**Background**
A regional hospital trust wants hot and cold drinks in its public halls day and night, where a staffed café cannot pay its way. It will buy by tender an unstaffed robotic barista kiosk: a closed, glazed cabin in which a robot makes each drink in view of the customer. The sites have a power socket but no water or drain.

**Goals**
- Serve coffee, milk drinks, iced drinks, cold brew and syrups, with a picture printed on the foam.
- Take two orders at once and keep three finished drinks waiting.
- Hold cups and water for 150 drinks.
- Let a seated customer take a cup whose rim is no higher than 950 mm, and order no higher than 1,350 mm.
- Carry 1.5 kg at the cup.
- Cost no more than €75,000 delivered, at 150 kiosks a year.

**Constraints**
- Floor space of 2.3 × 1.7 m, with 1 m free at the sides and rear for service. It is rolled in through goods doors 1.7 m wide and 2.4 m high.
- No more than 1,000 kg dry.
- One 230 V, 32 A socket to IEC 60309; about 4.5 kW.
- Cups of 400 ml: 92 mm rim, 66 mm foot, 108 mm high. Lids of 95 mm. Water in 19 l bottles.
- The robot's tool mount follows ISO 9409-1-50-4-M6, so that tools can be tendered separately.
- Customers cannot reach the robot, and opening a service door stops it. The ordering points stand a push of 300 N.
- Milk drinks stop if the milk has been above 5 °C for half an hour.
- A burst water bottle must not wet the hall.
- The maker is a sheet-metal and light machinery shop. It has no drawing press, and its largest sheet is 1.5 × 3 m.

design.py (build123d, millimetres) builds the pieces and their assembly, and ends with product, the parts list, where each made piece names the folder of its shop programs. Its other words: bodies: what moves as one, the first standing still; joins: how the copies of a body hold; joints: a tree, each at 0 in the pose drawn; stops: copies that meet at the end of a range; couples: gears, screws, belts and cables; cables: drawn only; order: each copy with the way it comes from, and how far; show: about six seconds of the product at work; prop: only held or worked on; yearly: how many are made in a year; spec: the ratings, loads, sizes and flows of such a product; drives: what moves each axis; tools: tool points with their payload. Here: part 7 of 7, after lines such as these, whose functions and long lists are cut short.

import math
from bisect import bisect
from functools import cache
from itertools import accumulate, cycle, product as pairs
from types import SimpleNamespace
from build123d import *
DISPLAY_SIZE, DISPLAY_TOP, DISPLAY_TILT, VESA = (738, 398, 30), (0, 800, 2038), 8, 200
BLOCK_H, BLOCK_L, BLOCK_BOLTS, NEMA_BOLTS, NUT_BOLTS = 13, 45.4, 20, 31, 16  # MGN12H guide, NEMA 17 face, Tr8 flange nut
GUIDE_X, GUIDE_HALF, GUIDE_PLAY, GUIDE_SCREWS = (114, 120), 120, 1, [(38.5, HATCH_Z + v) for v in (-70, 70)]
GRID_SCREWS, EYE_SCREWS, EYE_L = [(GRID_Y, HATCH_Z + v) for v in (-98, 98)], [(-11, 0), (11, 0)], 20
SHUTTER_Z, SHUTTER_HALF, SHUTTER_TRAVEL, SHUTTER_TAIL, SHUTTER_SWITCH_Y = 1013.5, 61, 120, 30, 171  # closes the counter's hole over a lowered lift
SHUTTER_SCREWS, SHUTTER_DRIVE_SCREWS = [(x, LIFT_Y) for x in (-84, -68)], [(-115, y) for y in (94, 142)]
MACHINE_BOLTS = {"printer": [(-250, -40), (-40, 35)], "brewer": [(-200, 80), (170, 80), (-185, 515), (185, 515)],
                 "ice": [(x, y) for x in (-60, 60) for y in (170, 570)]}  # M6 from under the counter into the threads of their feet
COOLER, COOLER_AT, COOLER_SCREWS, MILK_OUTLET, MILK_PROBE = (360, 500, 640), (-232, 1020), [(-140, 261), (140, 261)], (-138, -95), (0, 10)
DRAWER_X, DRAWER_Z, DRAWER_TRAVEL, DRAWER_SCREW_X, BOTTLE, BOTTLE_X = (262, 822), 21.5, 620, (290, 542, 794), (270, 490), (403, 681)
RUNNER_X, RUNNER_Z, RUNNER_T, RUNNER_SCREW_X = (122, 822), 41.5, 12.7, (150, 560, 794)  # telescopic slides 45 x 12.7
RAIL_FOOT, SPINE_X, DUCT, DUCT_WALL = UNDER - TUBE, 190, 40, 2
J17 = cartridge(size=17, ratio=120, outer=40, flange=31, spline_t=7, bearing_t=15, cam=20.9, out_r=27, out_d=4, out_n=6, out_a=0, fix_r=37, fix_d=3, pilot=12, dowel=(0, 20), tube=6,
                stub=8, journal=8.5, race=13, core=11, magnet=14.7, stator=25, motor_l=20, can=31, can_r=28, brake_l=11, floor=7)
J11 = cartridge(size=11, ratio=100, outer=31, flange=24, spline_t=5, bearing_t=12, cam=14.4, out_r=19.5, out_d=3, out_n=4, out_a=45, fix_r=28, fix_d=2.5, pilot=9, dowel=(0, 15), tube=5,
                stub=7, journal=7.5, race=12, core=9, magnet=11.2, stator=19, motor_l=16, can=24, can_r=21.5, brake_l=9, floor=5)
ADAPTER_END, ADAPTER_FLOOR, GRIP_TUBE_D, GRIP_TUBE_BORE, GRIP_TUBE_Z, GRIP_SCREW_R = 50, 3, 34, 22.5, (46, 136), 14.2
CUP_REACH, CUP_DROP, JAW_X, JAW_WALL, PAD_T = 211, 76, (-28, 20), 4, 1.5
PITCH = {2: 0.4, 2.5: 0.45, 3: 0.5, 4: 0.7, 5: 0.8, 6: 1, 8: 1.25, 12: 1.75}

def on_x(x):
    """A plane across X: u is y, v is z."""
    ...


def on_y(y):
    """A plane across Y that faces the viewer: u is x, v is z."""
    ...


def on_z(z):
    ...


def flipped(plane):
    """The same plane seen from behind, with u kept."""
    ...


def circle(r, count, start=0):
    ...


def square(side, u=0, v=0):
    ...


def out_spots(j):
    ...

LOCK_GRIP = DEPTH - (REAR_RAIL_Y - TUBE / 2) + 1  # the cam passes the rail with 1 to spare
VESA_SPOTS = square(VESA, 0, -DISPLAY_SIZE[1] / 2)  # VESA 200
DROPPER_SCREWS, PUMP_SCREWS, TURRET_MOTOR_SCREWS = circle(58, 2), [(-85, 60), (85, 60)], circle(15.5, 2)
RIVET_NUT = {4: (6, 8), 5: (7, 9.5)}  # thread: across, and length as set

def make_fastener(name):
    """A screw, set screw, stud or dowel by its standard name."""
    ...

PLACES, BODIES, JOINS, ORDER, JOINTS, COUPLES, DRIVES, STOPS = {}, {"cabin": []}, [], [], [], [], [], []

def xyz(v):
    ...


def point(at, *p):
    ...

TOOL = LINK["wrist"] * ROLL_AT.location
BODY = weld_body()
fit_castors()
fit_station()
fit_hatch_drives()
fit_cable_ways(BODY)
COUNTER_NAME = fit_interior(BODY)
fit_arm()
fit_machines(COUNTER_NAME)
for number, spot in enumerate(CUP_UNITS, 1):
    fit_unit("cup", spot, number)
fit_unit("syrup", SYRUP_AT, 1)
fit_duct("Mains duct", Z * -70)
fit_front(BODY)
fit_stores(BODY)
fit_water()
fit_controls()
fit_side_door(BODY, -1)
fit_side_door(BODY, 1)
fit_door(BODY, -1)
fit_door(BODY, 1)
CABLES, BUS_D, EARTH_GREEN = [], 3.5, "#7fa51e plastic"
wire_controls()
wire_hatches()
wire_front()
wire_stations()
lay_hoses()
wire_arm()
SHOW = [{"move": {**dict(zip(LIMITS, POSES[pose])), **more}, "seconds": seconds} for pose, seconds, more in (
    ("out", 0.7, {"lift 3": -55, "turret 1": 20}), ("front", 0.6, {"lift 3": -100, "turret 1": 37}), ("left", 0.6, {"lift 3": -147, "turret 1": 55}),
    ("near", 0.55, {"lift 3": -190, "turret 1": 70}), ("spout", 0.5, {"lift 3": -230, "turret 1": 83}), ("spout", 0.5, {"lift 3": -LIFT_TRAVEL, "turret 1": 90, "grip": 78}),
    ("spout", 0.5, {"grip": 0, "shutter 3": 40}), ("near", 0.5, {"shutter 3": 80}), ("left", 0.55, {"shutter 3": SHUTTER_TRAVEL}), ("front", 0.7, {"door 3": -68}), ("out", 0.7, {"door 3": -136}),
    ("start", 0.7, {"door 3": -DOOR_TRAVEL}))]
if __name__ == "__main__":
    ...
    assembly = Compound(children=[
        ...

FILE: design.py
        *[at * make_fastener("ISO4026 M3x6") for at in PLACES["Set screw M3x6"]],  # Set screw M3x6
        *[at * make_fastener("ISO4026 M4x8") for at in PLACES["Set screw M4x8"]],  # Set screw M4x8
        *[at * make_fastener("ISO4762 M8x16") for at in PLACES["Screw ISO4762 M8x16"]],  # Screw ISO4762 M8x16
        *[at * make_fastener("ISO7380 M4x10") for at in PLACES["Screw ISO7380 M4x10"]],  # Screw ISO7380 M4x10
        *[at * make_fastener("TAPPING 3.9x16") for at in PLACES["Screw TAPPING 3.9x16"]],  # Screw TAPPING 3.9x16
        *[at * make_fastener("ISO4762 M3x8") for at in PLACES["Screw ISO4762 M3x8"]],  # Screw ISO4762 M3x8
        *[at * make_fastener("ISO4762 M3x6") for at in PLACES["Screw ISO4762 M3x6"]],  # Screw ISO4762 M3x6
        *[at * make_fastener("ISO7380 M3x6") for at in PLACES["Screw ISO7380 M3x6"]],  # Screw ISO7380 M3x6
        *[at * make_fastener("ISO4762 M4x35") for at in PLACES["Screw ISO4762 M4x35"]],  # Screw ISO4762 M4x35
        *[at * make_fastener("ISO7380 M4x12") for at in PLACES["Screw ISO7380 M4x12"]],  # Screw ISO7380 M4x12
        *[at * make_fastener("ISO7380 M6x12") for at in PLACES["Screw ISO7380 M6x12"]],  # Screw ISO7380 M6x12
        *[at * make_fastener("ISO4762 M4x16") for at in PLACES["Screw ISO4762 M4x16"]],  # Screw ISO4762 M4x16
        *[at * make_fastener("ISO7380 M4x8") for at in PLACES["Screw ISO7380 M4x8"]],  # Screw ISO7380 M4x8
        *[at * make_fastener("ISO4762 M3x20") for at in PLACES["Screw ISO4762 M3x20"]],  # Screw ISO4762 M3x20
        *[at * make_fastener("ISO4762 M3x30") for at in PLACES["Screw ISO4762 M3x30"]],  # Screw ISO4762 M3x30
        *[at * make_fastener("ISO4762 M4x25") for at in PLACES["Screw ISO4762 M4x25"]],  # Screw ISO4762 M4x25
        *[at * make_fastener("ISO4762 M4x30") for at in PLACES["Screw ISO4762 M4x30"]],  # Screw ISO4762 M4x30
        *[at * make_fastener("ISO4762 M5x16") for at in PLACES["Screw ISO4762 M5x16"]],  # Screw ISO4762 M5x16
        *[at * make_fastener("ISO4762 M2.5x8") for at in PLACES["Screw ISO4762 M2.5x8"]],  # Screw ISO4762 M2.5x8
        *[at * make_fastener("ISO4762 M2.5x16") for at in PLACES["Screw ISO4762 M2.5x16"]],  # Screw ISO4762 M2.5x16
        *[at * make_fastener("ISO4762 M2.5x30") for at in PLACES["Screw ISO4762 M2.5x30"]],  # Screw ISO4762 M2.5x30
        *[at * make_fastener("ISO4762 M2.5x25") for at in PLACES["Screw ISO4762 M2.5x25"]],  # Screw ISO4762 M2.5x25
        *[at * make_fastener("ISO4762 M2x8") for at in PLACES["Screw ISO4762 M2x8"]],  # Screw ISO4762 M2x8
        *[at * make_fastener("ISO4762 M3x10") for at in PLACES["Screw ISO4762 M3x10"]],  # Screw ISO4762 M3x10
        *[at * make_fastener("ISO7380 M3x8") for at in PLACES["Screw ISO7380 M3x8"]],  # Screw ISO7380 M3x8
        *[at * make_fastener("ISO4762 M2.5x12") for at in PLACES["Screw ISO4762 M2.5x12"]],  # Screw ISO4762 M2.5x12
        *[at * make_fastener("ISO4762 M8x25") for at in PLACES["Screw ISO4762 M8x25"]],  # Screw ISO4762 M8x25
        *[at * make_fastener("ISO7380 M3x12") for at in PLACES["Screw ISO7380 M3x12"]],  # Screw ISO7380 M3x12
        *[at * make_fastener("ISO4762 M3x12") for at in PLACES["Screw ISO4762 M3x12"]],  # Screw ISO4762 M3x12
        *[at * make_fastener("TAPPING 2.9x9.5") for at in PLACES["Screw TAPPING 2.9x9.5"]],  # Screw TAPPING 2.9x9.5
        *[at * make_fastener("ISO4762 M5x30") for at in PLACES["Screw ISO4762 M5x30"]],  # Screw ISO4762 M5x30
        *[at * make_fastener("ISO7380 M4x20") for at in PLACES["Screw ISO7380 M4x20"]],  # Screw ISO7380 M4x20
        *[at * make_fastener("ISO7380 M4x6") for at in PLACES["Screw ISO7380 M4x6"]],  # Screw ISO7380 M4x6
        *[at * make_fastener("ISO4762 M5x8") for at in PLACES["Screw ISO4762 M5x8"]],  # Screw ISO4762 M5x8
    ])


def female(d, plane, spots, depth):
    """The tapped holes of a bought unit, from the plane against its normal."""
    return [{"male": False, "d": d, "pitch": PITCH[d], "from": xyz(plane.from_local_coords((*s, 0))), "to": xyz(plane.from_local_coords((*s, -depth)))} for s in spots]


product = {
    "name": "Robotic coffee barista kiosk",
    "yearly": 150,
    "pieces": {
        "Half hoop": {"folder": "half_hoop", "material": "mild steel S235", "finish": "#232321 paint"},
        "Long rail": {"folder": "long_rail", "material": "mild steel S235", "finish": "#232321 paint"},
        "Counter rail": {"folder": "counter_rail", "material": "mild steel S235", "finish": "#232321 paint"},
        "Pan rail": {"folder": "pan_rail", "material": "mild steel S235", "finish": "#232321 paint"},
        "Sill rail": {"folder": "sill_rail", "material": "mild steel S235", "finish": "#232321 paint"},
        "Top rail": {"folder": "top_rail", "material": "mild steel S235", "finish": "#232321 paint"},
        "Roof rail": {"folder": "roof_rail", "material": "mild steel S235", "finish": "#232321 paint"},
        "Cross rail": {"folder": "cross_rail", "material": "mild steel S235", "finish": "#232321 paint"},
        "Front rail": {"folder": "front_rail", "material": "mild steel S235", "finish": "#232321 paint"},
        "Mast rail": {"folder": "mast_rail", "material": "mild steel S235", "finish": "#232321 paint"},
        "Low mast rail": {"folder": "low_mast_rail", "material": "mild steel S235", "finish": "#232321 paint"},
        "Box rail": {"folder": "box_rail", "material": "mild steel S235", "finish": "#232321 paint"},
        "Rear rail": {"folder": "rear_rail", "material": "mild steel S235", "finish": "#232321 paint"},
        "Lock post": {"folder": "lock_post", "material": "mild steel S235", "finish": "#232321 paint"},
        "Upper post": {"folder": "upper_post", "material": "mild steel S235", "finish": "#232321 paint"},
        "Front post": {"folder": "front_post", "material": "mild steel S235", "finish": "#232321 paint"},
        "Box hanger": {"folder": "box_hanger", "material": "mild steel S235", "finish": "#232321 paint"},
        "Counter bar": {"folder": "counter_bar", "material": "mild steel S235", "finish": "#232321 paint"},
        "Side stile": {"folder": "side_stile", "material": "mild steel S235", "finish": "#232321 paint"},
        "Side door rail": {"folder": "side_door_rail", "material": "mild steel S235", "finish": "#232321 paint"},
        "Pane ledge": {"folder": "pane_ledge", "material": "mild steel S235", "finish": "#232321 paint"},
        "Lock stile": {"folder": "lock_stile", "material": "mild steel S235", "finish": "#232321 paint"},
        "Hinge stile": {"folder": "hinge_stile", "material": "mild steel S235", "finish": "#232321 paint"},
        "Castor bar": {"folder": "castor_bar", "material": "mild steel S235", "finish": "#232321 paint"},
        "Glazing bead": {"folder": "glazing_bead", "material": "mild steel S235", "finish": "#232321 paint"},
        "Sill stop": {"folder": "sill_stop", "material": "mild steel S235", "finish": "#232321 paint"},

        "Arm plate": {"folder": "arm_plate", "material": "mild steel S235", "finish": "#232321 paint"},
        "Panel tab": {"folder": "panel_tab", "material": "mild steel S235", "finish": "#232321 paint"},
        "Terminal plate": {"folder": "terminal_plate", "material": "mild steel S235", "finish": "#232321 paint"},
        "Roof skin": {"folder": "roof_skin", "material": "steel DC01", "finish": "#232321 paint"},
        "Belly skin": {"folder": "belly_skin", "material": "steel DC01", "finish": "#232321 paint"},
        "Window panel": {"folder": "window_panel", "material": "steel DC01", "finish": "#232321 paint"},
        "Side panel": {"folder": "side_panel", "material": "steel DC01", "finish": "#232321 paint"},
        "Station panel": {"folder": "station_panel", "material": "steel DC01", "finish": "#232321 paint"},
        "Wall liner": {"folder": "wall_liner", "material": "aluminium 5052-H32", "finish": "#f1f1ef paint"},
        "Door surround": {"folder": "door_surround", "material": "steel DC01", "finish": "#f1f1ef paint"},
        "Side door liner": {"folder": "side_door_liner", "material": "steel DC01", "finish": "#f1f1ef paint"},
        "Side door reveal": {"folder": "side_door_reveal", "material": "steel DC01", "finish": "#f1f1ef paint"},
        "Ceiling": {"folder": "ceiling", "material": "aluminium 5052-H32", "finish": "#2f2f2e paint"},
        "Counter": {"folder": "counter", "material": "stainless steel 304", "finish": "#2f2f2e paint"},
        "Floor pan": {"folder": "floor_pan", "material": "stainless steel 304", "finish": "stainless steel"},
        "Floor pan end": {"folder": "floor_pan_end", "material": "stainless steel 304", "finish": "stainless steel"},
        "Pan lug": {"folder": "pan_lug", "material": "stainless steel 304", "finish": "stainless steel"},
        "Store stand": {"folder": "store_stand", "material": "stainless steel 304", "finish": "stainless steel"},
        "Drawer channel": {"folder": "drawer_channel", "material": "stainless steel 304", "finish": "stainless steel"},
        "Channel lip": {"folder": "channel_lip", "material": "stainless steel 304", "finish": "stainless steel"},
        "Splash guard": {"folder": "splash_guard", "material": "stainless steel 304", "finish": "stainless steel"},
        "Door splash guard": {"folder": "door_splash_guard", "material": "steel DC01", "finish": "#232321 paint"},
        "Bottle drawer": {"folder": "bottle_drawer", "material": "stainless steel 304", "finish": "stainless steel"},
        "Bin runner": {"folder": "bin_runner", "material": "stainless steel 304", "finish": "stainless steel"},
        "Syrup rack": {"folder": "syrup_rack", "material": "stainless steel 304", "finish": "stainless steel"},
        "Front panel": {"folder": "front_panel", "material": "steel DC01", "finish": "#232321 paint"},
        "Band": {"folder": "band", "material": "steel DC01", "finish": "#f1f1ef paint"},
        "Rear door": {"folder": "rear_door", "material": "steel DC01", "finish": "#232321 paint"},
        "Door liner": {"folder": "door_liner", "material": "aluminium 5052-H32", "finish": "#f1f1ef paint"},
        "Display bracket": {"folder": "display_bracket", "material": "steel DC01", "finish": "#232321 paint"},
        "Front pane": {"bought": "toughened glass 6 mm, cut to shape", "finish": "clear", "material": "glass"},
        "Setting block": {"bought": "glazing setting block 100 x 8 x 3, 85 Shore A", "finish": "black rubber", "material": "rubber EPDM"},
        "Glazing bond": {"bought": "structural glazing silicone, a bed 3 mm thick", "finish": "black rubber", "material": "silicone"},
        "Side pane": {"bought": "toughened glass 4 mm, cut to shape", "finish": "clear", "material": "glass"},
        "Right hinge frame leaf": {"bought": "weld-on lift-off hinge 100 x 76, steel, right hand, pin leaf", "finish": "#232321 paint", "material": "mild steel S235"},
        "Right hinge door leaf": {"bought": "weld-on lift-off hinge 100 x 76, steel, right hand, socket leaf", "finish": "#232321 paint", "material": "mild steel S235"},
        "Right side hinge frame leaf": {"bought": "weld-on lift-off hinge 60 x 56, steel, right hand, pin leaf", "finish": "#232321 paint", "material": "mild steel S235"},
        "Right side hinge door leaf": {"bought": "weld-on lift-off hinge 60 x 56, steel, right hand, socket leaf", "finish": "#232321 paint", "material": "mild steel S235"},
        "Left hinge frame leaf": {"bought": "weld-on lift-off hinge 100 x 76, steel, left hand, pin leaf", "finish": "#232321 paint", "material": "mild steel S235"},
        "Left hinge door leaf": {"bought": "weld-on lift-off hinge 100 x 76, steel, left hand, socket leaf", "finish": "#232321 paint", "material": "mild steel S235"},
        "Left side hinge frame leaf": {"bought": "weld-on lift-off hinge 60 x 56, steel, left hand, pin leaf", "finish": "#232321 paint", "material": "mild steel S235"},
        "Left side hinge door leaf": {"bought": "weld-on lift-off hinge 60 x 56, steel, left hand, socket leaf", "finish": "#232321 paint", "material": "mild steel S235"},
        "Side lock": {"bought": "electric door lock 24 V 6 W, spring-locked, 1000 N, with kick-out spring and two safety contacts", "finish": "#e8c51c plastic", "grams": 320},
        "Striker": {"bought": "striker pin with M4 stud", "finish": "zinc steel", "material": "steel C45", "threads": [{"male": True, "d": 4, "pitch": 0.7, "from": [0, 0, 0], "to": [0, 0, -8]}]},
        "Lock barrel": {"bought": "quarter-turn cam lock 19 mm, long barrel, with detent", "finish": "chrome", "grams": 90, "threads": [{"male": True, "d": 19, "pitch": 1, "from": [0, 0, 0], "to": [0, 0, -77]}]},
        "Lock plug": {"bought": "quarter-turn cam lock 19 mm, long barrel, with detent", "finish": "chrome", "grams": 40, "threads": female(4, on_z(-LOCK_GRIP - 2.8), [(0, 0)], -11)},
        "Lock cam": {"bought": "straight cam 42 mm with a 6 mm square hole", "finish": "zinc steel", "grams": 20},
        "Door seal": {"bought": "self-adhesive EPDM door seal 12 x 10, cut to length", "finish": "black rubber", "material": "rubber EPDM", "grams": 90},
        "Castor plate": {"bought": "levelling swivel castor 76 mm, 750 kg", "finish": "#232321 paint", "grams": 550},
        "Castor fork": {"bought": "levelling swivel castor 76 mm, 750 kg", "finish": "#232321 paint", "grams": 750},
        "Castor wheel": {"bought": "levelling swivel castor 76 mm, 750 kg", "finish": "#2a2a28 plastic", "grams": 200},
        "Display": {"bought": "display 32 inch, 24 V 45 W, VESA 200", "finish": "#1d1d1d plastic", "grams": 4200, "threads": female(6, on_z(-DISPLAY_SIZE[2]), VESA_SPOTS, -12)},
        "Display panel": {"bought": "display 32 inch, 24 V 45 W, VESA 200", "finish": "#030303 plastic", "grams": 900},
        "Long light strip": {"bought": "LED strip in aluminium channel 1015 mm, 24 V 14 W, self-adhesive", "finish": "white plastic", "grams": 210},
        "Short light strip": {"bought": "LED strip in aluminium channel 430 mm, 24 V 6 W, self-adhesive", "finish": "white plastic", "grams": 90},
        "Speaker": {"bought": "boxed speaker 156 x 45, 8 ohm 10 W, with adhesive gasket", "finish": "#555555 plastic", "grams": 180},
        "Antenna": {"bought": "puck antenna for cellular and Wi-Fi, 80 mm, IP67, with M16 stud", "finish": "#1d1d1d plastic", "grams": 120, "threads": [{"male": True, "d": 16, "pitch": 1, "from": [0, 0, 0], "to": [0, 0, -12]}]},
        "Bezel": {"folder": "bezel", "material": "ABS", "finish": "#f1f1ef plastic"},
        "Hatch door": {"folder": "hatch_door", "material": "acrylic", "finish": "#c3c4ca plastic"},
        "Pickup box": {"folder": "pickup_box", "material": "stainless steel 304", "finish": "stainless steel"},
        "Pickup floor": {"folder": "pickup_floor", "material": "stainless steel 304", "finish": "stainless steel"},
        "Drain spout": {"folder": "drain_spout", "material": "stainless steel 304", "finish": "stainless steel"},
        "Box stay": {"folder": "box_stay", "material": "stainless steel 304", "finish": "stainless steel"},
        "Sill gutter": {"folder": "sill_gutter", "material": "stainless steel 304", "finish": "stainless steel"},
        "Shutter": {"folder": "shutter", "material": "stainless steel 304", "finish": "stainless steel"},
        "Switch bracket": {"folder": "switch_bracket", "material": "stainless steel 304", "finish": "stainless steel"},
        "Door guide": {"folder": "door_guide", "material": "acetal (POM)", "finish": "#b4b5ba plastic"},
        "Mast": {"folder": "mast", "material": "steel DC01", "finish": "zinc steel"},
        "Mast bracket": {"folder": "mast_bracket", "material": "steel DC01", "finish": "zinc steel"},
        "Lift carrier": {"folder": "lift_carrier", "material": "stainless steel 304", "finish": "stainless steel"},
        "Door carrier": {"folder": "door_carrier", "material": "stainless steel 304", "finish": "stainless steel"},
        "Lift disc": {"folder": "lift_disc", "material": "acetal (POM)", "finish": "white plastic"},
        "Guide rail": {"bought": "linear guide MGN12H, rail 330 mm", "finish": "steel", "grams": 215},
        "Guide block": {"bought": "linear guide MGN12H, rail 330 mm", "finish": "steel", "grams": 54, "threads": female(3, on_y(-BLOCK_H), square(BLOCK_BOLTS), 4)},
        "Stepper": {"bought": "NEMA 17 stepper motor 24 V 1.5 A 0.4 N m with spring-applied brake 0.25 N m, Tr8x8 lead screw and nut", "finish": "#2b2b2b paint", "grams": 470, "threads": female(3, on_z(0), square(NEMA_BOLTS), 4.5)},
        "Lead screw": {"bought": "NEMA 17 stepper motor 24 V 1.5 A 0.4 N m with spring-applied brake 0.25 N m, Tr8x8 lead screw and nut", "finish": "stainless steel", "grams": 240},
        "Lead nut": {"bought": "NEMA 17 stepper motor 24 V 1.5 A 0.4 N m with spring-applied brake 0.25 N m, Tr8x8 lead screw and nut", "finish": "brass", "grams": 12},
        "Shutter drive": {"bought": "miniature linear actuator 24 V 5 W, stroke 120 mm, 80 mm/s, 15 N, with self-locking lead screw and end switches", "finish": "aluminium", "grams": 280, "threads": female(4, on_z(RAIL_FOOT), SHUTTER_DRIVE_SCREWS, -10)},
        "Shutter carriage": {"bought": "miniature linear actuator 24 V 5 W, stroke 120 mm, 80 mm/s, 15 N, with self-locking lead screw and end switches", "finish": "black plastic", "grams": 20, "threads": female(3, on_z(SHUTTER_Z), SHUTTER_SCREWS, 8)},
        "Top bush": {"bought": "flanged polymer bush 8 x 10 x 5", "finish": "#55565a plastic", "material": "acetal (POM)", "grams": 0.4},
        "Home sensor": {"bought": "inductive proximity sensor M8x1, 24 V PNP", "finish": "nickel", "grams": 14, "threads": [{"male": True, "d": 8, "pitch": 1, "from": [0, 0, -18], "to": [0, 0, 12]}]},
        "Hatch switch": {"bought": "inductive safety sensor M12x1, 24 V, two OSSD outputs, PL d", "finish": "nickel", "grams": 30, "threads": [{"male": True, "d": 12, "pitch": 1, "from": [0, 0, -18], "to": [0, 0, 12]}]},
        "Photo sensor": {"bought": "photoelectric sensor with background suppression, 24 V PNP", "finish": "#2f5f9e plastic", "grams": 15, "threads": female(3, Plane.XY, EYE_SCREWS, 6)},
        "Light grid": {"bought": "safety light grid receiver, type 4, finger resolution, 186 mm field, 24 V 2 W, two OSSD outputs", "finish": "#55565a plastic", "grams": 90, "threads": female(3, on_x(GUIDE_X[0]), GRID_SCREWS, 6)},
        "Light grid sender": {"bought": "safety light grid sender, type 4, finger resolution, 186 mm field, 24 V 2 W", "finish": "#55565a plastic", "grams": 90, "threads": female(3, on_x(GUIDE_X[0]), GRID_SCREWS, 6)},
        "Terminal shell": {"folder": "terminal_shell", "material": "steel DC01", "finish": "#f1f1ef paint"},
        "Terminal back": {"folder": "terminal_back", "material": "steel DC01", "finish": "#f1f1ef paint"},
        "Terminal seat": {"folder": "terminal_seat", "material": "steel DC01", "finish": "#f1f1ef paint"},
        "Terminal fascia": {"folder": "terminal_fascia", "material": "acrylic", "finish": "#383838 plastic"},
        "Card pad": {"folder": "card_pad", "material": "acrylic", "finish": "#383838 plastic"},
        "Terminal spacer": {"folder": "terminal_spacer", "material": "aluminium 6061-T6", "finish": "aluminium"},
        "Terminal glass": {"bought": "touch panel computer 15.6 inch with cover glass and camera, 24 V 25 W", "finish": "#2b2b2f plastic", "grams": 420},
        "Terminal screen": {"bought": "touch panel computer 15.6 inch with cover glass and camera, 24 V 25 W", "finish": "#0d1418 plastic", "grams": 1700},
        "Reader ring": {"bought": "QR and card reader, USB 5 V 2 W, with adhesive ring", "finish": "#d8d8d8 plastic", "grams": 8},
        "Reader": {"bought": "QR and card reader, USB 5 V 2 W, with adhesive ring", "finish": "#3a3a3a plastic", "grams": 120},
        "Station back": {"folder": "station_back", "material": "steel DC01", "finish": "#232321 paint"},
        "Station wrap": {"folder": "station_wrap", "material": "steel DC01", "finish": "#232321 paint"},
        "Station end": {"folder": "station_end", "material": "steel DC01", "finish": "#232321 paint"},
        "Station rim": {"folder": "station_rim", "material": "steel DC01", "finish": "#232321 paint"},
        "Pocket hood": {"folder": "pocket_hood", "material": "steel DC01", "finish": "#232321 paint"},
        "Pocket cheek": {"folder": "pocket_cheek", "material": "steel DC01", "finish": "#232321 paint"},
        "Lid dispenser": {"folder": "lid_dispenser", "material": "PA12", "finish": "#232321 paint"},
        "Lid gasket": {"bought": "silicone dispenser gasket for lids of 92 to 97 mm", "finish": "black rubber", "material": "silicone", "grams": 6},
        "Lid": {"bought": "sip lid for a 92 mm rim", "finish": "black plastic", "material": "PP", "grams": 4, "prop": True},
        "Tube cap": {"folder": "tube_cap", "material": "PA12", "finish": "#232321 paint"},
        "Lid tube": {"folder": "lid_tube", "material": "acrylic", "finish": "#9aa0a2 plastic"},
        "Cup tube": {"folder": "cup_tube", "material": "acrylic", "finish": "#a9abad plastic"},
        "Cup unit side": {"folder": "cup_unit_side", "material": "steel DC01", "finish": "#3c3c3b paint"},
        "Cup unit bay": {"folder": "cup_unit_bay", "material": "steel DC01", "finish": "#3c3c3b paint"},
        "Cup unit foot": {"folder": "cup_unit_foot", "material": "steel DC01", "finish": "#3c3c3b paint"},
        "Cup unit deck": {"folder": "cup_unit_deck", "material": "steel DC01", "finish": "#3c3c3b paint"},
        "Cup unit head": {"folder": "cup_unit_head", "material": "steel DC01", "finish": "#f1f1ef paint"},
        "Syrup unit side": {"folder": "syrup_unit_side", "material": "steel DC01", "finish": "#3c3c3b paint"},
        "Syrup unit bay": {"folder": "syrup_unit_bay", "material": "steel DC01", "finish": "#3c3c3b paint"},
        "Syrup unit foot": {"folder": "syrup_unit_foot", "material": "steel DC01", "finish": "#3c3c3b paint"},
        "Syrup unit deck": {"folder": "syrup_unit_deck", "material": "steel DC01", "finish": "#3c3c3b paint"},
        "Syrup unit head": {"folder": "syrup_unit_head", "material": "steel DC01", "finish": "#f1f1ef paint"},
        "Drip tray": {"folder": "drip_tray", "material": "steel DC01", "finish": "#3c3c3b paint"},
        "Tray plinth": {"folder": "tray_plinth", "material": "steel DC01", "finish": "#3c3c3b paint"},
        "Syrup tray": {"bought": "drip tray with grid 156 x 132 x 25", "finish": "#3c3c3b plastic", "grams": 120},
        "Cup dropper": {"bought": "scroll-cam cup dropper for 90 to 92 mm rims, 24 V 6 W, with home switch and stack level sensor", "finish": "#8b8b8b plastic", "grams": 620, "threads": female(4, on_z(0), DROPPER_SCREWS, -10)},
        "Cold cup": {"bought": "cup 400 ml, 92 mm rim, smoked PP", "finish": "#5c5c5c plastic", "grams": 12, "prop": True},
        "Turret motor": {"bought": "DC motor 37 mm with gearbox, 24 V 6 W, 5 rpm, 1.5 N m, with encoder", "finish": "steel", "grams": 200, "threads": female(3, on_z(0), TURRET_MOTOR_SCREWS, 6)},
        "Turret motor shaft": {"bought": "DC motor 37 mm with gearbox, 24 V 6 W, 5 rpm, 1.5 N m, with encoder", "finish": "steel", "grams": 10},
        "Turret disc": {"folder": "turret_disc", "material": "acetal (POM)", "finish": "#4a4a4a plastic"},
        "Turret pivot": {"folder": "turret_pivot", "material": "aluminium 6061-T6", "finish": "aluminium"},
        "Turret glide": {"bought": "self-adhesive glide 19 x 3 with a PTFE face", "finish": "#4a4a4a plastic", "grams": 1},
        "Turret column": {"folder": "turret_column", "material": "aluminium 6061-T6", "finish": "aluminium"},
        "Turret lid": {"folder": "turret_lid", "material": "acrylic", "finish": "#4a4a4a plastic"},
        "Turret knob": {"bought": "knob 50 mm with M6x25 stud", "finish": "#6a6a6a plastic", "grams": 35, "threads": [{"male": True, "d": 6, "pitch": 1, "from": [0, 0, 0], "to": [0, 0, -25]}]},
        "Button": {"bought": "push button 22 mm, 24 V", "finish": "#4a4a4a plastic", "grams": 22, "threads": [{"male": True, "d": 22, "pitch": 1, "from": [0, 0, 0], "to": [0, 0, -30]}]},
        "Reset switch": {"bought": "key switch 22 mm with spring return, 24 V", "finish": "chrome", "grams": 45, "threads": [{"male": True, "d": 22, "pitch": 1, "from": [0, 0, 0], "to": [0, 0, -30]}]},
        "Syrup pumps": {"bought": "peristaltic pump block, 4 channels, 24 V 20 W", "finish": "#d9d9d9 plastic", "grams": 1100},
        "Latte printer": {"bought": "latte art printer with tablet, 230 V 60 W", "finish": "#40403f paint", "grams": 12500, "threads": female(6, Plane.XY, MACHINE_BOLTS["printer"], -12)},
        "Latte printer screen": {"bought": "latte art printer with tablet, 230 V 60 W", "finish": "#6b4a3a plastic", "grams": 100},
        "Coffee machine": {"bought": "bean-to-cup coffee machine, 230 V 2800 W, with thermostat and thermal fuse", "finish": "#585858 paint", "grams": 52000, "threads": female(6, Plane.XY, MACHINE_BOLTS["brewer"], -12)},
        "Coffee machine hood": {"bought": "bean-to-cup coffee machine, 230 V 2800 W, with thermostat and thermal fuse", "finish": "#f1f1ef paint", "grams": 9000},
        "Coffee machine fittings": {"bought": "bean-to-cup coffee machine, 230 V 2800 W, with thermostat and thermal fuse", "finish": "#77787a paint", "grams": 2000},
        "Coffee machine dial": {"bought": "bean-to-cup coffee machine, 230 V 2800 W, with thermostat and thermal fuse", "finish": "#6d6b74 plastic", "grams": 300},
        "Coffee machine right insert": {"bought": "bean-to-cup coffee machine, 230 V 2800 W, with thermostat and thermal fuse", "finish": "#f08260 paint", "grams": 350},
        "Coffee machine left insert": {"bought": "bean-to-cup coffee machine, 230 V 2800 W, with thermostat and thermal fuse", "finish": "#f08260 paint", "grams": 350},
        "Ice dispenser": {"bought": "ice and cold brew dispenser, 40 kg a day, 230 V 450 W", "finish": "#9a9a9a paint", "grams": 42000, "threads": female(6, Plane.XY, MACHINE_BOLTS["ice"], -12)},
        "Ice dispenser head": {"bought": "ice and cold brew dispenser, 40 kg a day, 230 V 450 W", "finish": "#f1f1ef paint", "grams": 3500},
        "Ice dispenser screen": {"bought": "ice and cold brew dispenser, 40 kg a day, 230 V 450 W", "finish": "#4d4d4d plastic", "grams": 300},
        "Cup": {"bought": "paper cup 400 ml, 92 mm rim", "finish": "white plastic", "material": "card", "grams": 12, "prop": True},
        "Milk cooler": {"bought": "milk cooler 2 to 6 C, 230 V 120 W, with milk level sensor and floor bracket", "finish": "stainless steel", "grams": 27000, "threads": female(8, on_z(COOLER[2]), [MILK_PROBE], 12)},
        "Milk probe": {"bought": "temperature sensor Pt1000, 6 x 120, with M8 thread", "finish": "stainless steel", "grams": 35, "threads": [{"male": True, "d": 8, "pitch": 1.25, "from": [0, 0, 0], "to": [0, 0, -10]}]},
        "Waste tank": {"bought": "waste tank 28 l with level switch", "finish": "#77797c plastic", "grams": 1700},
        "Chute ring": {"bought": "drop-in counter waste chute 110 x 50", "finish": "stainless steel", "material": "stainless steel 304"},
        "Waste bin": {"bought": "watertight waste bin 18 l with hanging rim", "finish": "#77797c plastic", "material": "PP"},
        "Drain cock": {"bought": "tank drain cock M22x1 with seal", "finish": "stainless steel", "grams": 110, "threads": [{"male": True, "d": 22, "pitch": 1, "from": [0, 0, 0], "to": [0, 0, -70]}]},
        "Leak sensor": {"bought": "optical leak sensor 24 V PNP, IP67, self-adhesive", "finish": "#2f5f9e plastic", "grams": 25},
        "Transfer tank": {"bought": "vented water tank 5 l with level switch and dip tube", "finish": "white plastic", "grams": 500},
        "Water bottle": {"bought": "water bottle 19 l with vented cap and dip tube", "finish": "#8fb8dd plastic", "grams": 750},
        "Cold brew keg": {"bought": "keg 9 l for shelf-stable cold brew concentrate, with dip tube and filtered vent", "finish": "stainless steel", "grams": 3200},
        "Syrup bottle": {"bought": "syrup bottle 1 l with vented cap and dip tube", "finish": "#a9743a plastic", "grams": 60},
        "Water filter": {"bought": "water filter cartridge with head and check valve", "finish": "#2f5f9e plastic", "grams": 1900},
        "Water pump": {"bought": "self-priming diaphragm pump 24 V 40 W, 4 bar, with pressure switch", "finish": "#333333 plastic", "grams": 2000},
        "Brew pump": {"bought": "self-priming beverage pump 24 V 40 W, 2 bar, with pressure switch", "finish": "#333333 plastic", "grams": 1800},
        "Water valves": {"bought": "solenoid valve block for drinking water, 4 inlets, normally closed, 24 V 3 W, with empty detector", "finish": "#d9d9d9 plastic", "grams": 480},
        "Brew valves": {"bought": "solenoid valve block for drinks, 2 inlets, normally closed, 24 V 3 W, with empty detector", "finish": "#d9d9d9 plastic", "grams": 260},
        "Slide track": {"bought": "telescopic drawer slide 700 x 45 x 12.7, travel 620 mm, 60 kg a pair, with hold-in detent", "finish": "zinc steel", "grams": 560, "threads": female(4, on_y(0), [(x, 0) for x in RUNNER_SCREW_X], 4)},
        "Slide runner": {"bought": "telescopic drawer slide 700 x 45 x 12.7, travel 620 mm, 60 kg a pair, with hold-in detent", "finish": "zinc steel", "grams": 330, "threads": female(4, flipped(on_y(RUNNER_T)), [(x, 0) for x in DRAWER_SCREW_X], 6)},
        "Control box": {"folder": "control_box", "material": "galvanised steel DX51D", "finish": "zinc steel"},
        "Control lid": {"folder": "control_lid", "material": "galvanised steel DX51D", "finish": "zinc steel"},
        "Top-hat rail": {"bought": "top-hat rail 35 x 7.5, 410 mm", "finish": "zinc steel", "grams": 135},
        "Spine duct": {"bought": "slotted wiring duct with lid 60 x 40, 798 mm long", "finish": "#8a8d90 plastic", "material": "PVC", "grams": 440},
        "Front duct": {"bought": "slotted wiring duct with lid 40 x 40, 890 mm long", "finish": "#8a8d90 plastic", "material": "PVC", "grams": 370},
        "Rear duct": {"bought": "slotted wiring duct with lid 40 x 40, 1025 mm long", "finish": "#8a8d90 plastic", "material": "PVC", "grams": 430},
        "Mains duct": {"bought": "slotted wiring duct with lid 40 x 25, 510 mm long", "finish": "#8a8d90 plastic", "material": "PVC", "grams": 170},
        "Cable clip": {"bought": "self-adhesive tie mount with tie, for bundles to 11 mm", "finish": "black plastic", "material": "PA6", "grams": 1},
        "Hose clip": {"bought": "self-adhesive tie mount with tie, for bundles to 20 mm", "finish": "black plastic", "material": "PA6", "grams": 3},
        "Leakage breaker": {"bought": "residual current breaker 230 V 32 A 30 mA, for 35 mm rail", "finish": "#e4e4e0 plastic", "grams": 220},
        "Branch breakers": {"bought": "four circuit breakers 230 V: 16, 6, 6 and 6 A, for 35 mm rail", "finish": "#e4e4e0 plastic", "grams": 480},
        "Contactor": {"bought": "contactor 48 V DC 25 A, coil 24 V, for 35 mm rail", "finish": "#55585c plastic", "grams": 480},
        "Mains contactor": {"bought": "contactor 230 V 25 A, two poles and a mirror contact, coil 24 V, for 35 mm rail", "finish": "#e4e4e0 plastic", "grams": 135},
        "Safety relay": {"bought": "programmable safety relay 24 V, PL e, 16 two-channel inputs, reset input, 10 safe outputs and 8 A contacts, for 35 mm rail", "finish": "#e8c51c plastic", "grams": 380},
        "Terminal blocks": {"bought": "terminal blocks with fuses and earth bar, for 35 mm rail", "finish": "#8a8d90 plastic", "grams": 400},
        "Supply 48 V": {"bought": "power supply 230 V to 48 V 10 A, 480 W, 720 W peak, for 35 mm rail", "finish": "#b8bcc0 plastic", "grams": 1600},
        "Supply 24 V": {"bought": "power supply 230 V to 24 V 20 A, 480 W, for 35 mm rail", "finish": "#b8bcc0 plastic", "grams": 1000},
        "PLC": {"bought": "PLC 24 V with relay and motor outputs and a Pt1000 input, for 35 mm rail", "finish": "#3f4a55 plastic", "grams": 450},
        "Stepper drivers": {"bought": "six-axis stepper driver 24 V, 2 A a phase, safe torque off and a brake output on each axis, for 35 mm rail", "finish": "#2a2a2a plastic", "grams": 700},
        "Computer": {"bought": "fanless industrial computer 24 V 30 W, for 35 mm rail", "finish": "#2a2a2a plastic", "grams": 1300},
        "Arm controller": {"bought": "six-axis motion controller with CAN and brake chopper, 24 V 10 W, for 35 mm rail", "finish": "#2a2a2a plastic", "grams": 500},
        "Router": {"bought": "cellular router with switch, 24 V 6 W, for 35 mm rail", "finish": "#2f5f9e plastic", "grams": 350},
        "Amplifier": {"bought": "audio amplifier 24 V 2 x 10 W, for 35 mm rail", "finish": "#2a2a2a plastic", "grams": 200},
        "Fan": {"bought": "fan 92 mm with guard and filter, 24 V 3 W, 60 m3/h", "finish": "black plastic", "grams": 110},
        "Stop button": {"bought": "emergency stop button 22 mm, two NC contacts", "finish": "#c0281e plastic", "grams": 60, "threads": [{"male": True, "d": 22, "pitch": 1, "from": [0, 0, 0], "to": [0, 0, -40]}]},
        "Main switch": {"bought": "enclosed main switch 230 V 40 A, two poles, IP65, with padlockable handle and two cord glands", "finish": "#c0281e plastic", "grams": 380},
        "Box grommet": {"bought": "cable entry grommet 50 mm with a pierced membrane, IP54", "finish": "black rubber", "material": "rubber EPDM", "grams": 6},
        "Riser sleeve": {"bought": "sleeve grommet 25 mm, 45 mm long", "finish": "black rubber", "material": "rubber EPDM", "grams": 13},
        "Hose grommet": {"bought": "cable grommet 32 mm for a 1.5 mm panel", "finish": "black rubber", "material": "rubber EPDM", "grams": 4},
        "Blanking plug": {"bought": "blanking grommet 50 mm", "finish": "black rubber", "material": "rubber EPDM", "grams": 7},
        "Terminal grommet": {"bought": "cable grommet 20 mm for a 3 mm panel", "finish": "black rubber", "material": "rubber EPDM", "grams": 2},
        "Band grommet": {"bought": "cable grommet 20 mm", "finish": "black rubber", "material": "rubber EPDM", "grams": 2},
        "Cord gland": {"bought": "cable gland M25x1.5 with strain relief, for 11 to 17 mm", "finish": "black plastic", "material": "PA6", "grams": 22, "threads": [{"male": True, "d": 25, "pitch": 1.5, "from": [0, 0, 0], "to": [0, 0, -10]}]},
        "Sensor nut": {"bought": "panel nut M8x1", "finish": "nickel", "material": "brass C360", "threads": [{"male": False, "d": 8, "pitch": 1, "from": [0, 0, 0], "to": [0, 0, 4]}]},
        "Hatch switch nut": {"bought": "panel nut M12x1", "finish": "nickel", "material": "brass C360", "threads": [{"male": False, "d": 12, "pitch": 1, "from": [0, 0, 0], "to": [0, 0, 4]}]},
        "Antenna nut": {"bought": "panel nut M16x1", "finish": "nickel", "material": "brass C360", "threads": [{"male": False, "d": 16, "pitch": 1, "from": [0, 0, 0], "to": [0, 0, 4]}]},
        "Lock nut": {"bought": "panel nut M19x1", "finish": "nickel", "material": "brass C360", "threads": [{"male": False, "d": 19, "pitch": 1, "from": [0, 0, 0], "to": [0, 0, 4]}]},
        "Button nut": {"bought": "panel nut M22x1", "finish": "nickel", "material": "brass C360", "threads": [{"male": False, "d": 22, "pitch": 1, "from": [0, 0, 0], "to": [0, 0, 4]}]},
        "Gland nut": {"bought": "panel nut M25x1.5", "finish": "nickel", "material": "brass C360", "threads": [{"male": False, "d": 25, "pitch": 1.5, "from": [0, 0, 0], "to": [0, 0, 4]}]},
        "Earth lug": {"bought": "earth ring terminal M4, 6 mm2", "finish": "tin", "material": "copper"},
        "Lock washer": {"bought": "toothed lock washer DIN 6797 A4.3", "finish": "zinc steel", "material": "spring steel"},
        "Large washer": {"bought": "large washer 5.3 x 20 x 1.5", "finish": "zinc steel", "material": "mild steel S235"},
        "Terminal strip": {"bought": "terminal strip, 10 poles, 24 V 10 A, self-adhesive", "finish": "#8a8d90 plastic", "grams": 25},
        "Small grommet": {"bought": "cable grommet 16 mm", "finish": "black rubber", "material": "rubber EPDM", "grams": 1},
        "Mains plug": {"bought": "mains plug IEC 60309, 230 V 32 A, with earth", "finish": "#2f5f9e plastic", "grams": 260},
        "Counter grommet": {"bought": "cable grommet 40 mm", "finish": "black rubber", "material": "rubber EPDM", "grams": 5},
        "Unit grommet": {"bought": "cable grommet 32 mm for a 5 mm panel", "finish": "black rubber", "material": "rubber EPDM", "grams": 5},
        "Deck grommet": {"bought": "cable grommet 32 mm", "finish": "black rubber", "material": "rubber EPDM", "grams": 4},
        "Ceiling grommet": {"bought": "cable grommet 16 mm for a 1.5 mm panel", "finish": "black rubber", "material": "rubber EPDM", "grams": 1},
        "Adapter grommet": {"bought": "cable grommet 16 mm for a 6 mm panel", "finish": "black rubber", "material": "rubber EPDM", "grams": 1},
        "Rivet nut M4": {"bought": "knurled rivet nut M4, small head", "finish": "zinc steel", "material": "cold-heading steel C10C", "threads": female(4, on_z(0), [(0, 0)], RIVET_NUT[4][1])},
        "Rivet nut M5": {"bought": "knurled rivet nut M5, small head", "finish": "zinc steel", "material": "cold-heading steel C10C", "threads": female(5, on_z(0), [(0, 0)], RIVET_NUT[5][1])},
        "Earth nut": {"bought": "ISO4032 M4"},
        "Door magnet": {"bought": "coded magnet for the door switch, self-adhesive", "finish": "#e8c51c plastic", "grams": 30},
        "Door switch": {"bought": "coded door safety switch, two channels, 24 V", "finish": "#e8c51c plastic", "grams": 45},
        "Lead sleeve": {"bought": "silicone glass-fibre sleeving, bore 3.2, cut to length", "finish": "#e9e4d0 plastic", "grams": 0.1},
        "Motor housing 17": {"folder": "motor_housing_17", "material": "aluminium 6061-T6", "finish": "aluminium"},
        "Rotor shaft 17": {"folder": "rotor_shaft_17", "material": "steel C45", "finish": "steel"},
        "End plate 17": {"folder": "end_plate_17", "material": "aluminium 6061-T6", "finish": "aluminium"},
        "Board spacer 17": {"folder": "board_spacer_17", "material": "phenolic laminate", "finish": "#6b4226 plastic"},
        "Output flange 17": {"folder": "output_flange_17", "material": "aluminium 7075-T6", "finish": "#55534e anodised aluminium"},
        "Cable tube 17": {"folder": "cable_tube_17", "material": "stainless steel 304", "finish": "stainless steel"},
        "Tube bush 17": {"bought": "PTFE-lined plain bush 12 x 14 x 4", "finish": "bronze", "grams": 1},
        "Driver board 17": {"folder": "driver_board_17", "material": "FR4", "finish": "green"},
        "Output bearing outer 17": {"bought": "strain wave reducer size 17, 120:1, hollow, with crossed roller output bearing", "finish": "steel", "grams": 170},
        "Output bearing inner 17": {"bought": "strain wave reducer size 17, 120:1, hollow, with crossed roller output bearing", "finish": "steel", "grams": 160, "threads": female(J17.out_d, on_z(J17.ring), out_spots(J17), J17.bearing_t - 2)},
        "Circular spline 17": {"bought": "strain wave reducer size 17, 120:1, hollow, with crossed roller output bearing", "finish": "steel", "grams": 75},
        "Flexspline 17": {"bought": "strain wave reducer size 17, 120:1, hollow, with crossed roller output bearing", "finish": "steel", "grams": 55},
        "Wave generator 17": {"bought": "strain wave reducer size 17, 120:1, hollow, with crossed roller output bearing", "finish": "steel", "grams": 50},
        "Stator 17": {"bought": "frameless brushless motor 50 x 20, 48 V 150 W, 0.5 N m, 5 A", "finish": "copper", "grams": 130},
        "Rotor magnet 17": {"bought": "frameless brushless motor 50 x 20, 48 V 150 W, 0.5 N m, 5 A", "finish": "nickel", "grams": 38},
        "Ball bearing outer 17": {"bought": "BEARING 6803"},
        "Ball bearing inner 17": {"bought": "BEARING 6803"},
        "Wave washer 17": {"bought": "wave washer for bearing 6803, free height 1.5", "finish": "steel", "grams": 0.5},
        "Brake 17": {"bought": "spring-applied brake 24 V 5 W, 0.6 N m", "finish": "blackened steel", "grams": 150},
        "Brake disc 17": {"bought": "spring-applied brake 24 V 5 W, 0.6 N m", "finish": "steel", "grams": 12},
        "Motor encoder ring 17": {"bought": "magnetic encoder ring for a 16 mm shaft", "finish": "#4a4038 plastic", "grams": 7},
        "Output encoder ring 17": {"bought": "magnetic encoder ring for a 12 mm tube", "finish": "#4a4038 plastic", "grams": 3},
        "Lip seal 17": {"bought": "rotary lip seal 62 x 80 x 4", "finish": "black rubber", "material": "rubber NBR", "grams": 7.0},
        "Motor housing 11": {"folder": "motor_housing_11", "material": "aluminium 6061-T6", "finish": "aluminium"},
        "Rotor shaft 11": {"folder": "rotor_shaft_11", "material": "steel C45", "finish": "steel"},
        "End plate 11": {"folder": "end_plate_11", "material": "aluminium 6061-T6", "finish": "aluminium"},
        "Board spacer 11": {"folder": "board_spacer_11", "material": "phenolic laminate", "finish": "#6b4226 plastic"},
        "Output flange 11": {"folder": "output_flange_11", "material": "aluminium 7075-T6", "finish": "#55534e anodised aluminium"},
        "Cable tube 11": {"folder": "cable_tube_11", "material": "stainless steel 304", "finish": "stainless steel"},
        "Tube bush 11": {"bought": "PTFE-lined plain bush 10 x 12 x 4", "finish": "bronze", "grams": 1},
        "Driver board 11": {"folder": "driver_board_11", "material": "FR4", "finish": "green"},
        "Output bearing outer 11": {"bought": "strain wave reducer size 11, 100:1, hollow, with crossed roller output bearing", "finish": "steel", "grams": 78},
        "Output bearing inner 11": {"bought": "strain wave reducer size 11, 100:1, hollow, with crossed roller output bearing", "finish": "steel", "grams": 74, "threads": female(J11.out_d, on_z(J11.ring), out_spots(J11), J11.bearing_t - 2)},
        "Circular spline 11": {"bought": "strain wave reducer size 11, 100:1, hollow, with crossed roller output bearing", "finish": "steel", "grams": 34},
        "Flexspline 11": {"bought": "strain wave reducer size 11, 100:1, hollow, with crossed roller output bearing", "finish": "steel", "grams": 25},
        "Wave generator 11": {"bought": "strain wave reducer size 11, 100:1, hollow, with crossed roller output bearing", "finish": "steel", "grams": 23},
        "Stator 11": {"bought": "frameless brushless motor 38 x 16, 48 V 50 W, 0.16 N m, 1.6 A", "finish": "copper", "grams": 60},
        "Rotor magnet 11": {"bought": "frameless brushless motor 38 x 16, 48 V 50 W, 0.16 N m, 1.6 A", "finish": "nickel", "grams": 17},
        "Ball bearing outer 11": {"bought": "BEARING 6802"},
        "Ball bearing inner 11": {"bought": "BEARING 6802"},
        "Wave washer 11": {"bought": "wave washer for bearing 6802, free height 1.5", "finish": "steel", "grams": 0.5},
        "Brake 11": {"bought": "spring-applied brake 24 V 5 W, 0.2 N m", "finish": "blackened steel", "grams": 69},
        "Brake disc 11": {"bought": "spring-applied brake 24 V 5 W, 0.2 N m", "finish": "steel", "grams": 6},
        "Motor encoder ring 11": {"bought": "magnetic encoder ring for a 14 mm shaft", "finish": "#4a4038 plastic", "grams": 7},
        "Output encoder ring 11": {"bought": "magnetic encoder ring for a 10 mm tube", "finish": "#4a4038 plastic", "grams": 3},
        "Lip seal 11": {"bought": "rotary lip seal 48 x 62 x 4", "finish": "black rubber", "material": "rubber NBR", "grams": 3.2},
        "Shoulder": {"folder": "shoulder", "material": "aluminium A356", "finish": "#252524 paint"},
        "Upper arm": {"folder": "upper_arm", "material": "aluminium A356", "finish": "#c9c9ce paint"},
        "Forearm": {"folder": "forearm", "material": "aluminium A356", "finish": "#e9e9ec paint"},
        "Elbow": {"folder": "elbow", "material": "aluminium A356", "finish": "#252524 paint"},
        "Wrist": {"folder": "wrist", "material": "aluminium A356", "finish": "#252524 paint"},
        "Shoulder cap": {"folder": "shoulder_cap", "material": "PA12", "finish": "#c9c9ce paint"},
        "Upper arm cover": {"folder": "upper_arm_cover", "material": "PA12", "finish": "#252524 paint"},
        "Upper arm cap": {"folder": "upper_arm_cap", "material": "PA12", "finish": "#c9c9ce paint"},
        "Forearm cap": {"folder": "forearm_cap", "material": "PA12", "finish": "#e9e9ec paint"},

        "Elbow cover": {"folder": "elbow_cover", "material": "PA12", "finish": "#252524 paint"},
        "Wrist cover": {"folder": "wrist_cover", "material": "PA12", "finish": "#252524 paint"},
        "Front jaw": {"folder": "front_jaw", "material": "PA12", "finish": "#f1f1ef paint"},
        "Rear jaw": {"folder": "rear_jaw", "material": "PA12", "finish": "#f1f1ef paint"},
        "Elbow sleeve": {"folder": "sleeve", "material": "aluminium 6061-T6", "finish": "#e9e9ec paint"},
        "Wrist sleeve": {"folder": "sleeve", "material": "aluminium 6061-T6", "finish": "#252524 paint"},
        "Base plate": {"folder": "base_plate", "material": "aluminium 6061-T6", "finish": "#f1f1ef paint"},
        "Base": {"folder": "base", "material": "aluminium 6061-T6", "finish": "#efe6f0 paint"},
        "Light ring": {"bought": "LED light ring 102 x 90, 24 V 1 W, self-adhesive", "finish": "#6a1430 plastic", "grams": 14},
        "Tool flange": {"folder": "tool_flange", "material": "aluminium 6061-T6", "finish": "#e9e9ec paint"},
        "Gripper adapter": {"folder": "gripper_adapter", "material": "aluminium 6061-T6", "finish": "#252524 paint"},
        "Gripper tube": {"folder": "gripper_tube", "material": "aluminium 6061-T6", "finish": "#e9e9ec paint"},
        "Gripper head": {"folder": "gripper_head", "material": "aluminium 6061-T6", "finish": "#3a3835 anodised aluminium"},
        "Rack cover": {"folder": "rack_cover", "material": "stainless steel 304", "finish": "stainless steel"},
        "Pinion": {"folder": "pinion", "material": "stainless steel 303", "finish": "stainless steel"},
        "Rack": {"folder": "rack", "material": "brass C360", "finish": "brass"},
        "Jaw pad": {"bought": "self-adhesive silicone pad 44 x 42 x 1.5", "finish": "white rubber", "material": "silicone", "grams": 3},
        "Gripper motor": {"bought": "DC motor 22 mm with planetary gearbox, 48 V 6 W, 35 rpm, 0.6 N m, with spring-applied brake, encoder and CAN driver", "finish": "steel", "grams": 118, "threads": female(2, on_z(GRIP_TUBE_Z[1]), circle(8.5, 2, 90), 5)},
        "Gripper motor shaft": {"bought": "DC motor 22 mm with planetary gearbox, 48 V 6 W, 35 rpm, 0.6 N m, with spring-applied brake, encoder and CAN driver", "finish": "steel", "grams": 3},
        "Dowel": {"bought": "ISO2338 3x10"},
        "Dowel 2x8": {"bought": "ISO2338 2x8"},
        "Dowel 6x12": {"bought": "ISO2338 6x12"},
        "Stud": {"bought": "STUD M5x15", "finish": "#232321 paint"},
        "Nut": {"bought": "ISO4032 M5"},
        "Set screw M2.5x3": {"bought": "ISO4026 M2.5x3"},
        "Set screw M3x6": {"bought": "ISO4026 M3x6"},
        "Set screw M4x8": {"bought": "ISO4026 M4x8"},
        "Screw ISO4762 M8x16": {"bought": "ISO4762 M8x16"},
        "Screw ISO7380 M4x10": {"bought": "ISO7380 M4x10"},
        "Screw TAPPING 3.9x16": {"bought": "TAPPING 3.9x16"},
        "Screw ISO4762 M3x8": {"bought": "ISO4762 M3x8"},
        "Screw ISO4762 M3x6": {"bought": "ISO4762 M3x6"},
        "Screw ISO7380 M3x6": {"bought": "ISO7380 M3x6"},
        "Screw ISO4762 M4x35": {"bought": "ISO4762 M4x35"},
        "Screw ISO7380 M4x12": {"bought": "ISO7380 M4x12"},
        "Screw ISO7380 M6x12": {"bought": "ISO7380 M6x12"},
        "Screw ISO4762 M4x16": {"bought": "ISO4762 M4x16"},
        "Screw ISO7380 M4x8": {"bought": "ISO7380 M4x8"},
        "Screw ISO4762 M3x20": {"bought": "ISO4762 M3x20"},
        "Screw ISO4762 M3x30": {"bought": "ISO4762 M3x30"},
        "Screw ISO4762 M4x25": {"bought": "ISO4762 M4x25"},
        "Screw ISO4762 M4x30": {"bought": "ISO4762 M4x30"},
        "Screw ISO4762 M5x16": {"bought": "ISO4762 M5x16"},
        "Screw ISO4762 M2.5x8": {"bought": "ISO4762 M2.5x8"},
        "Screw ISO4762 M2.5x16": {"bought": "ISO4762 M2.5x16"},
        "Screw ISO4762 M2.5x30": {"bought": "ISO4762 M2.5x30"},
        "Screw ISO4762 M2.5x25": {"bought": "ISO4762 M2.5x25"},
        "Screw ISO4762 M2x8": {"bought": "ISO4762 M2x8"},
        "Screw ISO4762 M3x10": {"bought": "ISO4762 M3x10"},
        "Screw ISO7380 M3x8": {"bought": "ISO7380 M3x8"},
        "Screw ISO4762 M2.5x12": {"bought": "ISO4762 M2.5x12"},
        "Screw ISO4762 M8x25": {"bought": "ISO4762 M8x25"},
        "Screw ISO7380 M3x12": {"bought": "ISO7380 M3x12"},
        "Screw ISO4762 M3x12": {"bought": "ISO4762 M3x12"},
        "Screw TAPPING 2.9x9.5": {"bought": "TAPPING 2.9x9.5"},
        "Screw ISO4762 M5x30": {"bought": "ISO4762 M5x30"},
        "Screw ISO7380 M4x20": {"bought": "ISO7380 M4x20"},
        "Screw ISO7380 M4x6": {"bought": "ISO7380 M4x6"},
        "Screw ISO4762 M5x8": {"bought": "ISO4762 M5x8"},
    },
    "bodies": BODIES,
    "joins": JOINS,
    "joints": JOINTS,
    "stops": STOPS,
    "couples": COUPLES,
    "drives": DRIVES,
    "tools": [{"on": "Gripper head-1", "at": xyz(point(TOOL, 0, 0, CUP_REACH)), "payload_kg": 1.5}],
    "cables": CABLES,
    "order": ORDER,
    "show": SHOW,
    "spec": {"grams": 720000, "volts": 230, "watts": 4500},
}
